**Kick-off: 16-way slide-lock connector for flat flexible cable**

Makers of printers, displays and small appliances need to join a flat cable to a circuit board and change it in service without tools. We'll supply a surface-mount, slide-lock connector: open it, lay the cable in, shut it. Plan for 2,000,000 a year.

**It must fit**
- Cable: 16 conductors at 1.0 mm pitch, each 0.7 mm wide; end 17.0 ±0.1 mm wide and 0.30 ±0.05 mm thick. It lies parallel to the board, bare side up.
- Board: 16 signal pads, 0.6 x 2 mm, in one row at 1.0 mm pitch. The board can spare one further pad of up to 2.5 x 3 mm at each end.
- Room: 24 mm along the row, 10 mm front to rear when open, 3.5 mm above the board.
- Placement: a 4 mm vacuum nozzle, from above.

**It must do**
- Open, leave the cable at least 0.40 mm of height, so that it goes in without force.
- Close by hand with no more than 25 N, and survive 25 N against either end of its movement.
- Hold the cable against a 3.2 N pull along the board.
- Carry 0.5 A a way, with at most 20 milliohms from cable to pad.
- Withstand 500 V AC for a minute between neighbours.
- Last 30 cable changes.
- Keep all soldered feet within 0.10 mm of one plane.
- Survive reflow at a 250 °C peak, then serve from -40 to +85 °C. Plastics to UL 94 V-0.

**Our shop**

We mould small plastic parts and stamp thin strip. The best we hold on a critical height, moulded or stamped, is ±0.02 mm. Assembly is automatic, by straight pushes, with no hand fitting or adjustment.

**Design reasoning**

**What the cable asks of each contact**

The 3.2 N pull sets the contact force. Shared by 16 ways it is 0.2 N each. The cable is gripped on two faces, tin above and plastic below. With friction of 0.4 and 0.3, each way needs 0.2 / 0.7 = 0.29 N of clamping force. That has to hold with the thinnest cable, and cable thickness alone varies by 0.10 mm. So the spring must be soft enough to live with that variation, and still fit under 3.5 mm.

The simplest socket would have springs that always press. At the force I end up with, pushing the cable in would mean at least 16 x 0.56 x 0.7 = 6.3 N of friction on a limp strip. The brief wants no force, so the slider must do the clamping after the cable is in.

**Where the clamping force goes**

One choice is a single spring above the cable, with the slider backed by the housing floor. That puts about 9 N on a floor some 0.5 mm thick for years at up to 85 °C, and the plastic would creep. The other is a metal fork for each way, with the cable and a tongue of the slider between its two arms. The force then closes inside the metal. I take the fork.

A fork can be bent from flat strip or cut out standing on edge. A bent spring 0.6 mm wide leaves 0.4 mm between neighbours. Strip 0.25 mm thick on edge leaves 0.75 mm, which helps the 500 V test, and the die can shape the arm's depth freely. So the contact is a flat blank without bends, in phosphor bronze, plated with nickel and then tin.

The tongue is 0.75 mm thick and the fork's free gap 0.85 mm. With a 0.30 mm cable the fork spreads 0.75 + 0.30 - 0.85 = 0.20 mm. Cable, tongue and gap vary by 0.05, 0.02 and 0.02 mm, so the spread runs from 0.11 to 0.29 mm. I estimate the fork at 2.8 N per mm of spread, which gives 0.56 N nominal and 0.31 to 0.81 N over the tolerances. A nominal spread of 0.10 mm would leave almost nothing on a thin cable.

Each arm is 3.35 mm from root to point and tapers from 0.42 mm deep to about 0.15 mm. The highest stress isn't at the root but about 1.6 mm behind the point, where the arm is 0.27 mm deep: 6 x 0.56 x 1.6 / (0.25 x 0.27²) = 295 MPa, and about 425 MPa at 0.81 N. Hard-rolled phosphor bronze yields above 500 MPa and carries that.

**Getting the cable in, and the slider home**

The slider is one moulding: two ears to pull, a low cross bar, the tongue, and an arm at each end that runs back into the housing. The tongue goes under the cable, because the bare side is up and must meet the upper points. Its tip is 0.35 mm thick and grows to 0.75 mm over 0.45 mm, a ramp of 24° above and below.

Travel is 1.15 mm. Shut, the tongue's flat reaches 0.35 mm beyond the points, so the clamping force has no component that pushes the slider out. Open, the tip stands 0.35 mm in front of them.

The ears' inner faces are 17.2 mm apart and chamfered at the mouth. The narrowest cable can shift 0.15 mm to one side between them, and the slider itself 0.10 mm in the housing, 0.25 mm in all. A contact 0.25 mm wide on a 0.7 mm conductor has 0.225 mm to spare, so on a cable with centred conductors at most 0.025 mm of its width hangs over the edge, still well short of the next conductor. The cavity's back wall stops the cable 1.05 mm past the points. The upper noses sit in grooves just above the cavity's ceiling, and the roof's lead-in ends in front of them, so the cable's edge meets the points' sloping flanks instead of a nose.

Open, the straight slide leaves only 0.10 mm between the tongue's flat and the level of the upper points. I therefore let the slider float in height. It drops 0.2 mm onto metal feet below its arms, and can tip forward there.

**Stops and latches are separate**

A detent could also serve as the outward stop, but a 30° slope on a thin finger gives way under 25 N. So each arm has a square head that meets a solid stop 0.8 mm thick in the housing. With the slider drooped, the overlap is 0.3 x 0.55 mm, and 12.5 N on it is 76 MPa. Inward, the ears land on the housing's front face, on more than 1 mm² a side.

The latch only has to keep the slider shut against knocks. A slit in the roof frees a finger at each end, 0.25 mm thick and 3.0 mm from root to nib, and the nib snaps over a detent on the arm. The fingertips stop 0.1 mm short of the ears' landing face, so the closing push never reaches them.

**Holding it to the board**

With tails alone, a cable pulled upward would peel the solder along one row at the rear. I use the spare pads for a hold-down tab at each end: a U of 0.2 mm brass round the slider's arm. Its inner leg is barbed into the housing, its bottom is the solder foot, and a toe on the foot closes the channel under the arm. That lets the slider enter from below, with nothing to snap past.

An outward pull goes from the housing into the edge of the tab's inner leg: 12.5 / (0.2 x 0.7) = 89 MPa on the plastic. A closing push goes the other way. There the small barbs can't be trusted with all of it, and the plastic bridges inside the forks pass much of it to the tails. If the tails took everything, each would see 25 / 16 = 1.6 N, about 4 MPa on solder that briefly takes 20 MPa or more.

**Plastic and tooling**

Nylon 66 melts near 260 °C, too close to the reflow peak, and swells with moisture. Liquid crystal polymer would survive, but is weak at weld lines, and a row of slots makes many. Both mouldings are PPS with 40% glass, which is sold in V-0 grades.

The housing's mould opens along the cable's direction, so every contact slot opens to the rear and every groove to the front. A slide forms each end channel. The slider's mould opens up and down, so its heads and detents are open upward and need no slides. Contacts and tabs come from progressive dies. A year's 2,000,000 connectors take 32 million contacts; how many cavities and dies that needs isn't worked out yet. Nothing is bought in.

Assembly is all straight pushes. The slider goes into the housing from below, in its open position. The tabs rise round its arms and are pressed rearward, which shuts it in. The slider is pushed home, and the contacts are pressed in from the rear until the forks meet their bridges.

**Check against the brief**

The model doesn't yet have the changes called for below: the housing, forks and slider standing higher above the tabs' feet, a longer, flatter ramp on the tongue, a narrower fork gap and longer latch fingers.

- Cable and pads: met. 16 ways at 1.0 mm, mouth 17.2 mm; each tail covers 0.25 x 1.8 mm of its 0.6 x 2 mm pad; each tab stands within a 2.5 x 3 mm pad.
- Room: met. 21.5 mm long, 8.6 mm front to rear when open, 3.0 mm high; a latch finger rises to about 3.3 mm at most as it snaps.
- Nozzle: met. The closed roof is 5.2 mm deep.
- Open height of 0.40 mm: missed with the slider level on its feet, where it is 0.30 mm and a 0.35 mm cable rubs. If the slider tips about 10°, I estimate 0.43 mm. On an upside-down board the cable has to push it there. This kept the housing 3.0 mm high. Before release, housing, forks and slider must stand higher above the tabs' feet, for which the 3.5 mm limit leaves room; the stops and the closing force must then be worked out again. So must the tongue's tip: its lower edge now droops level with the forks' lower points, and any further drop takes it down toward their blunt noses, where it could butt instead of riding up.
- Closing force: 16 x 0.56 x (tan 41° + 0.3) = 10 N, or 15 N at the tightest fit. If the cable also follows the upper ramp I estimate 23 N. Friction is assumed: at 0.4 that becomes 27 N, over the limit, and the latches add a little. So the tongue needs a longer, flatter ramp; then to be tested.
- 25 N at either stop: the 76 and 89 MPa are bearing pressures, on a plastic that takes over 150 MPa. Bending at the roots of head and stop must still be worked out; to be tested.
- Cable pull: to be tested. 16 x 0.56 x 0.7 = 6.3 N nominal, 3.5 N at the loosest fit. If friction is only 0.3 on both faces, the loosest fit gives 3.0 N and misses. Before release the fork's gap must be at least 0.02 mm narrower, for 3.5 N there, plus whatever the springs relax at 85 °C.
- Resistance and current: I estimate the metal path at 7 to 9 milliohms, leaving at least 11 for the touching surfaces. At 0.31 N on tin that must be tested. At 20 milliohms, 0.5 A heats a way by only 0.5² x 0.02 = 5 mW.
- 500 V: to be tested.
- 30 changes: the latch finger is the weak spot. Clamping a cable, the slider sinks 0.1 mm and the finger lifts 0.11 mm: 1.5 x 0.25 x 0.11 / 3.0² = 0.5% strain. The connector leaves assembly shut and is first opened without a cable. Then the lift is 0.21 mm and the same sum gives 0.9%, under the 1% I want. A finger 0.3 mm thick and 2.5 mm long would reach 1.5%, though it would be three times as stiff and hold the slider more firmly. The finger's root yields a little, which helps; lifting the ears makes it worse, and 0.1 mm more lift means 1.3%, which is too much. The finger must grow to about 3.5 mm, which brings that just under 1%. To be tested.
- Feet within 0.10 mm: all lie in one plane as drawn; the tabs' springback must be taken out in the die. To be tested.
- Reflow, service temperature and V-0: the materials suit; PPS melts near 280 °C. Reflow and service are to be tested on assembled parts; for V-0, the UL listing of the PPS grade we buy must still be checked, down to the 0.2 mm to which the latch finger thins near its tip.

design.py (build123d, millimetres) builds the pieces and their assembly, and ends with product, the parts list, where each made piece names the folder of its shop programs. Its other words: bodies: what moves as one, the first standing still; joins: how the copies of a body hold; joints: a tree, each at 0 in the pose drawn; holds_by: the pair that keeps a setting, or hand, or load; stops: copies that meet at the end of a range; followers: pushed along until they touch; order: each copy with the way it comes from, and how far; show: about six seconds of the product at work; stands: false if it is held, hung or bolted down; mounted: what a wall, door or bench holds; part_of: the larger machine; limbs: a latch, tab or flap that bends as part of its piece; yearly: how many are made in a year; spec: the ratings, loads, sizes and flows of such a product; aside: pushed off its place meanwhile.

FILE: design.py
"""Slide-lock FFC connector, surface mount, top contact. Its rear face is y = 0; the cable enters from +y."""
from math import cos, radians, tan

from build123d import *


# Mates with a standard 1.0 mm pitch FFC, whose end is 17.0 +-0.1 by 0.30 +-0.05
WAYS, PITCH = 16, 1.0
CABLE_W, CABLE_T = (WAYS + 1) * PITCH, 0.3
WAY_X = [(i - (WAYS - 1) / 2) * PITCH for i in range(WAYS)]
PLAY = 0.1  # on each side of cable and slider
MOUTH_X = CABLE_W / 2 + PLAY  # sizes in x count from the middle
TRAVEL = 1.15  # of the slider
SQUEEZE = 0.2  # tongue and cable spread each fork so far, half on each arm, with about 0.6 N
BITE, BARB_L = 0.1, 0.25  # barbs of contacts and tabs
RAMP = 30  # lead-ins and detents
DRAFT, ROOT_R = 0.5, 0.08  # of the housing's outside, and at the roots of fingers and stops
CORNER_R = 0.12  # stamped corners

# Housing
HEIGHT, STANDOFF, DEPTH = 3.0, 0.3, 4.15
ROOF_X, ROOF_Z, ROOF_R = 10.4, 2.75, 0.1
FLOOR_X, FLOOR_Z, FLOOR_R = 10.3, 0.8, 0.3
FLOOR_Y = 1.35  # where the floor of an end channel stops
WALL_X, WALL_LEAD, WALL_LEAD_L = 9.45, 0.1, 0.6
RECESS, WING_T = 0.25, 0.4
LIP_X, LIP_Y, LIP_Z = 8.1, 5.2, 2.55
SLIT_X, SLIT_Y = 8.5, 1.5
LATCH_X, LATCH_Y, LATCH_END = 9.8, 0.9, 4.05
LATCH_TAPER, LATCH_LIFT = 0.02, 6  # a finger thins so much to its tip, and bends so many degrees at most
NIB_Y, NIB_Z = 3.9, 2.4
RAIL_X, RAIL_LOW, RAIL_HIGH = 9.6, 1.75, 2.55
POCKET_X, STOP_Y, STOP_Z = 9.2, 3.35, 0.9
BELLY_Y, BELLY_Z = 0.4, 0.1
CAVITY_Y, CAVITY_H, CAVITY_R = 3.15, 1.2, 0.15
SILL_Y, SILL_LEAD, ENTRY_Y, ENTRY_L = 4.5, 0.15, 4.65, 0.5
SLOT_Z, BRIDGE_Y = LIP_Z, 0.85
GROOVE_W, GROOVE_H, GROOVE_LOW, GROOVE_HIGH = 0.35, 0.75, 0.65, 2.45
GROOVE_Z = (GROOVE_LOW + GROOVE_HIGH) / 2

# Contact
CONTACT_T = 0.25
TAIL_Y, TAIL_H, RISER_Y = -2.0, 0.4, -0.6
SHOULDER_Y, SHOULDER_Z, NECK_Y = 0.1, 2.05, 0.4
FORK_DROP = 0.05  # gap and cavity lie low, so the ribs shield the upper nose from the cable's edge
FORK_Z, BASE_BARB_Y = GROOVE_Z - FORK_DROP, 0.55
SPRING_ROOT, SPRING_ROOM = 0.42, 0.23  # a spring arm's depth at its root, and the room behind its nose
POINT_Y, POINT_H, POINT_R, NOSE_R, FORK_R = 4.2, 0.11, 0.2, 0.06, 0.2

# Hold-down tab
TAB_T, TAB_R, TAB_W, TAB_H, TAB_LEAN = 0.2, 0.25, 1.5, 2.65, 4
FOOT_IN, FOOT_OUT = MOUTH_X + TAB_T / 2, 10.47  # where the legs' middle planes meet the foot's
TOE_X, TOE_W = (FOOT_IN + FOOT_OUT) / 2, 0.9
ANCHOR_LOW, ANCHOR_HIGH = 1.0, 2.35
PRONG_Y, PRONG_W, PRONG_TIP, PRONG_LEAD = 0, 0.4, 0.25, 0.25
NOTCH_Y, PRONG_BARB_Y = 0.6, 1.0

# Slider
EAR_X, EAR_Y, EAR_Z, EAR_TOP, EAR_R = 10.75, 5.45, 1.0, 2.95, 0.3
EAR_LEAD, EAR_LEAD_L = 0.3, 0.7
GRIP_Y, GRIP_R, GRIP_DEPTH = 4.7, 0.4, 0.12
MARK_AT, MARK_D, MARK_DEPTH = (9.5, 4.85), 1.0, 0.03
ARM_X, ARM_Y, ARM_END_Z = FLOOR_X, 1.5, 1.85
ARM_LOW, ARM_HIGH = TAB_T + SQUEEZE / 2 + PLAY, NIB_Z - PLAY  # the slider sinks as it clamps
DETENT, BAR_Y, BAR_LEAD = 0.21, 4.7, 0.5
TONGUE_Y, TONGUE_T, WEDGE_H, WEDGE_L = 3.4, 0.75, 0.2, 0.45
FORK_GAP = TONGUE_T + CABLE_T - SQUEEZE
TONGUE_Z = FORK_Z - FORK_GAP / 2  # without a cable it lies on the forks' lower points


def slope(angle):
    return tan(radians(angle))


def span(u0, u1, v0, v1):
    """Corners of a rectangle."""
    return [(u0, v0), (u1, v0), (u1, v1), (u0, v1)]


def mirrored(corners, middle):
    """The corners mirrored about the height middle, last one first."""
    return [(y, 2 * middle - z, *radius) for y, z, *radius in reversed(corners)]


def barb(y, z, way):
    """Corners of a saw tooth on the edge at z, from its ramp to its steep back at y; way -1 turns it half round."""
    return [(y + way * BARB_L, z), (y, z + way * BITE), (y, z)]


def outline(corners):
    """A polygon; a corner's third number is its radius."""
    with BuildSketch() as shape:
        with BuildLine():
            FilletPolyline([c[:2] for c in corners], radius=[c[2] if c[2:] else 0 for c in corners], close=True)
        make_face()
    return shape.sketch


def make_housing():
    with BuildPart() as housing:
        # Right half of the block
        with BuildSketch(Plane.XZ):
            Polygon((0, STANDOFF), (FLOOR_X, STANDOFF), (FLOOR_X, FLOOR_Z), (ROOF_X, FLOOR_Z), (ROOF_X, HEIGHT), (0, HEIGHT))
        extrude(amount=-LIP_Y)
        # Channel for the slider's arm, open below toward the front; it leaves a nib under the latch finger
        with BuildSketch(Plane.YZ.offset(WALL_X)):
            thin = ROOF_Z + LATCH_TAPER
            Polygon((0, FLOOR_Z), (FLOOR_Y, FLOOR_Z), (FLOOR_Y, 0), (DEPTH, 0), (DEPTH, HEIGHT), (LATCH_END, HEIGHT),
                    (LATCH_END, NIB_Z), (NIB_Y, NIB_Z), (NIB_Y - thin + NIB_Z, thin), (LATCH_Y, ROOF_Z), (0, ROOF_Z))
        extrude(amount=ROOF_X - WALL_X, mode=Mode.SUBTRACT)
        # Room for the ear, the slit for the tab, and the slit that frees the latch finger
        with BuildSketch():
            Polygon((SLIT_X, SLIT_Y), (MOUTH_X + TAB_T, SLIT_Y), (MOUTH_X + TAB_T, DEPTH), (ROOF_X, DEPTH),
                    (ROOF_X, LIP_Y), (LIP_X, LIP_Y))
        with BuildSketch(Plane.XY.offset(FLOOR_Z)):
            add(outline([(WALL_X, LATCH_Y, ROOT_R), (LATCH_X, LATCH_Y, ROOT_R), (LATCH_X, DEPTH),
                         (WALL_X - WALL_LEAD, DEPTH), (WALL_X, DEPTH - WALL_LEAD_L)]))
        extrude(amount=HEIGHT, mode=Mode.SUBTRACT)
        # Draft from the parting at the rear face, and round edges along the end
        flats, ends = housing.faces().sort_by(Axis.Z), housing.faces().filter_by(Axis.X).sort_by(Axis.X)
        draft([flats[0], flats[-1], *ends[-2:]], Plane.XZ, -DRAFT)
        edges = housing.edges().filter_by_position(Axis.X, FLOOR_X - PLAY, ROOF_X).sort_by(Axis.Z)
        fillet(edges[0], FLOOR_R)
        fillet(edges[-1], ROOF_R)
        # Belly that thickens the floor under the grooves
        with BuildSketch(Plane.YZ):
            Polygon((0, STANDOFF), (BELLY_Y, BELLY_Z), (SILL_Y, BELLY_Z + (SILL_Y - BELLY_Y) * slope(DRAFT)), (SILL_Y, FLOOR_Z))
        extrude(amount=LIP_X)
        # Sunk rear wall, and its wing across the channel
        with BuildSketch(Plane.XY.offset(FLOOR_Z)):
            Polygon(span(0, WALL_X, 0, RECESS))
        extrude(amount=ROOF_Z - FLOOR_Z, mode=Mode.SUBTRACT)
        with BuildSketch(Plane.XY.offset(FLOOR_Z)):
            Polygon(span(WALL_X, LATCH_X, RECESS, RECESS + WING_T))
        extrude(amount=ROOF_Z - FLOOR_Z)
        # Boss with a pocket for the arm's head: a rail stays above it, and a solid stop in front
        with BuildSketch(Plane.XZ.offset(-DEPTH)):
            Polygon(span(POCKET_X, RAIL_X, STOP_Z, RAIL_HIGH))
        extrude(amount=DEPTH - FLOOR_Y)
        with BuildSketch(Plane.YZ.offset(POCKET_X)):
            add(outline([(FLOOR_Y, 0), (DEPTH, 0), (DEPTH, STOP_Z), (STOP_Y, STOP_Z),
                         (STOP_Y, RAIL_LOW, ROOT_R), (FLOOR_Y, RAIL_LOW, ROOT_R)]))
        extrude(amount=RAIL_X - POCKET_X, mode=Mode.SUBTRACT)
        # Slot for the tab's anchor
        with BuildSketch(Plane.YZ.offset(MOUTH_X)):
            Polygon(span(0, SLIT_Y, ANCHOR_LOW, ANCHOR_HIGH))
        extrude(amount=TAB_T, mode=Mode.SUBTRACT)
        # Relief for the tab's inner bend
        with BuildSketch(Plane.XZ.offset(-DEPTH)):
            with Locations((MOUTH_X + TAB_T, STANDOFF)):
                Polygon((0, 0), (TAB_R, 0), (0, TAB_R))
        extrude(amount=DEPTH - SLIT_Y, mode=Mode.SUBTRACT)
        # Cavity for cable and tongue, with its entry under the lip
        with BuildSketch(Plane.YZ):
            low, high = FORK_Z - CAVITY_H / 2, FORK_Z + CAVITY_H / 2
            add(outline([(CAVITY_Y, low, CAVITY_R), (SILL_Y - SILL_LEAD, low), (SILL_Y, low - SILL_LEAD),
                         (SILL_Y, 0), (LIP_Y, 0), (LIP_Y, LIP_Z), (ENTRY_Y + ENTRY_L, LIP_Z),
                         (ENTRY_Y, high, CAVITY_R), (CAVITY_Y, high, CAVITY_R)]))
        extrude(amount=MOUTH_X, mode=Mode.SUBTRACT)
        mirror(about=Plane.YZ)
        # Slots that grip the contacts' bases
        with BuildSketch(*[Plane.YZ.offset(x) for x in WAY_X]):
            Polygon(span(0, BRIDGE_Y, FLOOR_Z, SLOT_Z))
        extrude(amount=CONTACT_T / 2, both=True, mode=Mode.SUBTRACT)
        # Wider grooves leave the spring arms free; the bridge between them stops the fork
        with BuildSketch(Plane.XZ.offset(-LIP_Y)):
            with Locations((0, GROOVE_Z)), GridLocations(PITCH, GROOVE_HIGH - GROOVE_LOW - GROOVE_H, WAYS, 2):
                RectangleRounded(GROOVE_W, GROOVE_H, CAVITY_R)
        extrude(amount=LIP_Y - BRIDGE_Y, mode=Mode.SUBTRACT)
    return housing.part


def contact_edges():
    """Corners in y and z of the contact's underside, of its fork and of its back."""
    r, heel, step = CORNER_R, RISER_Y + TAIL_H, FLOOR_Z + TAIL_H
    # A barbed base, and two spring arms that taper to their points
    point, nose = GROOVE_Z + FORK_GAP / 2, GROOVE_HIGH - SPRING_ROOM

    def tip(drop):
        """Neck, point and nose of an arm; its point reaches drop further into the gap."""
        apex = point - drop + POINT_R - POINT_R / cos(radians(RAMP))  # where the point's flanks meet
        return [(POINT_Y - (point + POINT_H - apex) / slope(RAMP), point + POINT_H, r), (POINT_Y, apex, POINT_R),
                (POINT_Y + (nose - apex) / slope(RAMP), nose, NOSE_R)]

    roots = [(BRIDGE_Y, FLOOR_Z + SPRING_ROOT, FORK_R), (BRIDGE_Y, GROOVE_HIGH - PLAY - SPRING_ROOT, FORK_R)]
    grip = [(BRIDGE_Y, SLOT_Z), *barb(BASE_BARB_Y, SLOT_Z, 1)]
    lower_grip = mirrored(grip + barb(RECESS, SLOT_Z, 1), (FLOOR_Z + SLOT_Z) / 2)
    # The tail steps down twice from the base
    underside = [(TAIL_Y, 0, r), (heel, 0, 2 * r), (heel, FLOOR_Z, r), *lower_grip]
    back = [(BRIDGE_Y, GROOVE_HIGH - PLAY), *grip, (NECK_Y, SLOT_Z, r), (NECK_Y, SHOULDER_Z, r), (SHOULDER_Y, SHOULDER_Z, r),
            (SHOULDER_Y, step, 2 * r), (RISER_Y, step, 2 * r), (RISER_Y, TAIL_H, 2 * r), (TAIL_Y, TAIL_H, r)]
    return underside, mirrored(tip(-FORK_DROP), GROOVE_Z) + roots + tip(FORK_DROP), back


def make_contact():
    underside, fork, back = contact_edges()
    with BuildPart() as contact:
        with BuildSketch(Plane.YZ):
            add(outline(underside + fork + back))
        extrude(amount=CONTACT_T / 2, both=True)
    return contact.part


def make_slider():
    top, arm_in, head_y = TONGUE_Z + TONGUE_T, RAIL_X + PLAY, STOP_Y - TRAVEL
    detent_y, detent_l = NIB_Y - DETENT / slope(RAMP), (DETENT + PLAY) / slope(RAMP)
    with BuildPart() as slider:
        # Right ear, with a lead-in for the cable
        with BuildSketch(Plane.XY.offset(EAR_Z)):
            Polygon((MOUTH_X, DEPTH), (EAR_X, DEPTH), (EAR_X, EAR_Y), (MOUTH_X + EAR_LEAD, EAR_Y), (MOUTH_X, EAR_Y - EAR_LEAD_L))
        extrude(amount=EAR_TOP - EAR_Z)
        outer = slider.faces().sort_by(Axis.X)[-1].edges()
        fillet([outer.sort_by(Axis.Y)[-1], outer.sort_by(Axis.Z)[-1]], EAR_R)
        # Groove for a fingernail, and the ejector's seat
        with BuildSketch():
            with Locations((EAR_X + GRIP_R - GRIP_DEPTH, GRIP_Y)):
                Circle(GRIP_R)
        with BuildSketch(Plane.XY.offset(EAR_TOP - MARK_DEPTH)):
            with Locations(MARK_AT):
                Circle(MARK_D / 2)
        extrude(amount=HEIGHT, mode=Mode.SUBTRACT)
        # Cross bar
        with BuildSketch(Plane.YZ):
            Polygon((DEPTH, TONGUE_Z), (BAR_Y, TONGUE_Z), (BAR_Y, EAR_Z), (EAR_Y, EAR_Z),
                    (EAR_Y, top - BAR_LEAD * slope(RAMP)), (EAR_Y - BAR_LEAD, top), (DEPTH, top))
        extrude(amount=MOUTH_X + EAR_LEAD)
        # Tongue: it rides on the forks' lower points and wedges the cable against the upper ones
        with BuildSketch(Plane.YZ):
            wedge = [(TONGUE_Y, TONGUE_Z + WEDGE_H), (TONGUE_Y + WEDGE_L, TONGUE_Z), (DEPTH, TONGUE_Z)]
            Polygon(wedge + mirrored(wedge, TONGUE_Z + TONGUE_T / 2))
        extrude(amount=CABLE_W / 2 - PLAY)
        # Arm, with a two-way detent that holds the slider shut
        with BuildSketch(Plane.YZ.offset(arm_in)):
            keel = [(ARM_Y, ARM_LOW), (DEPTH, ARM_LOW), (DEPTH + EAR_Z - ARM_LOW, EAR_Z)]
            Polygon(*keel, (DEPTH, ARM_HIGH), (detent_y + detent_l, ARM_HIGH), (detent_y, NIB_Z + DETENT),
                    (detent_y - detent_l, ARM_HIGH), (head_y, ARM_HIGH), (ARM_Y, ARM_END_Z))
        extrude(amount=ARM_X - arm_in)
        # Its head runs in the housing's pocket and meets the stop; a flange under the stop stiffens the arm
        with BuildSketch(Plane.YZ.offset(arm_in)):
            add(outline([*keel, (DEPTH, EAR_Z), (DEPTH, STOP_Z - PLAY), (head_y, STOP_Z - PLAY, ROOT_R),
                         (head_y, RAIL_LOW - PLAY), (ARM_Y, RAIL_LOW - PLAY)]))
        extrude(amount=POCKET_X - RAIL_X)
        # Relief for the tab's outer bend
        with BuildSketch(Plane.XZ):
            with Locations((ARM_X, ARM_LOW)):
                Polygon((0, 0), (0, TAB_R), (-TAB_R, 0))
        extrude(amount=-EAR_Y, mode=Mode.SUBTRACT)
        mirror(about=Plane.YZ)
    return slider.part


def anchor_edge():
    """Corners in y and z of the tab's two barbed prongs, from top to bottom."""
    lower = [(NOTCH_Y, ANCHOR_LOW + PRONG_W, CORNER_R), (PRONG_Y, ANCHOR_LOW + PRONG_W, CORNER_R),
             (PRONG_Y, ANCHOR_LOW + PRONG_W - PRONG_TIP, CORNER_R), (PRONG_Y + PRONG_LEAD, ANCHOR_LOW),
             *barb(PRONG_BARB_Y, ANCHOR_LOW, -1)]
    return mirrored(lower, (ANCHOR_LOW + ANCHOR_HIGH) / 2) + lower


def make_right_tab():
    mid, front = TAB_T / 2, SLIT_Y + TAB_W
    with BuildPart() as tab:
        # Inner leg, solder foot, and the outer leg, which leans away from the slider's arm
        with BuildSketch(Plane.XZ.offset(-SLIT_Y)):
            with BuildLine():
                FilletPolyline((FOOT_IN, ANCHOR_LOW), (FOOT_IN, mid), (FOOT_OUT, mid),
                               (FOOT_OUT + (TAB_H - mid) * slope(TAB_LEAN), TAB_H), radius=TAB_R + mid)
            trace(line_width=TAB_T)
        extrude(amount=TAB_W, dir=(0, 1, 0))
        fillet(tab.faces().sort_by(Axis.Z)[-1].edges().sort_by(SortBy.LENGTH)[:2], CORNER_R)
        # The foot's toe closes the channel under the slider's arm
        with BuildSketch():
            Polygon(span(TOE_X - TOE_W / 2, TOE_X + TOE_W / 2, front, DEPTH))
        extrude(amount=TAB_T)
        # Anchor on the inner leg
        with BuildSketch(Plane.YZ.offset(MOUTH_X)):
            add(outline([(front, ANCHOR_LOW), (front, ANCHOR_HIGH, CORNER_R), *anchor_edge()]))
        extrude(amount=TAB_T)
    return tab.part


def make_left_tab():
    return mirror(make_right_tab(), about=Plane.YZ)


if __name__ == "__main__":
    contact = make_contact()
    assembly = Compound(children=[
        Location() * make_housing(),  # Housing-1
        Location() * make_slider(),  # Slider-1
        *[Location((x, 0, 0)) * contact for x in WAY_X],  # Contact
        Location() * make_right_tab(),  # Right tab-1
        Location() * make_left_tab(),  # Left tab-1
    ])

CONTACTS = [f"Contact-{i + 1}" for i in range(WAYS)]
TABS = ["Right tab-1", "Left tab-1"]
LATCHES = {"right latch": (LATCH_X - PLAY / 2, ROOF_X + PLAY), "left latch": (-ROOF_X - PLAY, PLAY / 2 - LATCH_X)}
product = {
    "name": "16-way slide-lock FFC connector",
    "yearly": 2000000,
    "pieces": {
        "Housing": {"folder": "housing", "material": "PPS-GF40", "finish": "#d2cfb8 plastic"},
        "Slider": {"folder": "slider", "material": "PPS-GF40", "finish": "#d2cfb8 plastic"},
        "Contact": {"folder": "contact", "material": "phosphor bronze", "finish": "tin"},
        "Right tab": {"folder": "right_tab", "material": "brass C260", "finish": "tin"},
        "Left tab": {"folder": "left_tab", "material": "brass C260", "finish": "tin"},
    },
    "bodies": {"socket": ["Housing-1", *CONTACTS, *TABS], "slider": ["Slider-1"]},
    # Each holds by barbs on two edges that cut into the plastic, not by a grip all round
    "joins": [[copy, "Housing-1", "press"] for copy in CONTACTS + TABS],
    # The slider also floats in height and droops when open; both fingers hold it, as do forks that clamp
    "joints": [{"name": "open", "type": "slide", "on": "socket", "moves": "slider", "at": [0, DEPTH, FORK_Z],
                "axis": [0, 1, 0], "range": [0, TRAVEL], "holds_by": ["right latch", "Slider-1"]}],
    "limbs": [{"name": name, "of": "Housing-1", "box": [[x0, LATCH_Y, ARM_HIGH], [x1, DEPTH, HEIGHT + PLAY]],
               "at": [(x0 + x1) / 2, LATCH_Y, (ROOF_Z + HEIGHT) / 2], "axis": [1, 0, 0], "range": [0, LATCH_LIFT]}
              for name, (x0, x1) in LATCHES.items()],
    "followers": [{"joint": name, "between": [name, "Slider-1"], "toward": -1} for name in LATCHES],
    "stops": [{"joint": "open", "at": at, "between": ["Slider-1", "Housing-1"]} for at in (0, TRAVEL)],
    # The slider comes in from below, open; the tabs follow it and shut it in
    "order": [{"put": ["Housing-1"]},
              {"put": ["Slider-1"], "path": [[0, TRAVEL, 0], [0, 0, -HEIGHT]]},
              {"put": TABS, "path": [[0, SLIT_Y + PLAY, 0], [0, 0, -HEIGHT]], "aside": {"Slider-1": [0, TRAVEL, 0]}},
              {"put": CONTACTS, "from": [0, -1, 0], "travel": LIP_Y}],
    "show": [{"move": {"open": to}, "seconds": 1.5} for to in (TRAVEL, 0, TRAVEL, 0)],
    "stands": False,
    "mounted": TABS + CONTACTS,  # soldered to the board
    "part_of": "circuit board",
    "spec": {"size": [2 * EAR_X, EAR_Y - TAIL_Y, HEIGHT], "grams": 0.6,
             "loads": [{"on": "Slider-1", "newtons": 25, "way": [0, -1, 0]},  # closing by hand
                       {"joint": "open", "newtons": 25},  # the hand against either stop
                       {"on": "Housing-1", "newtons": 3.2, "way": [0, 1, 0]}]},  # the cable's pull on the forks
}
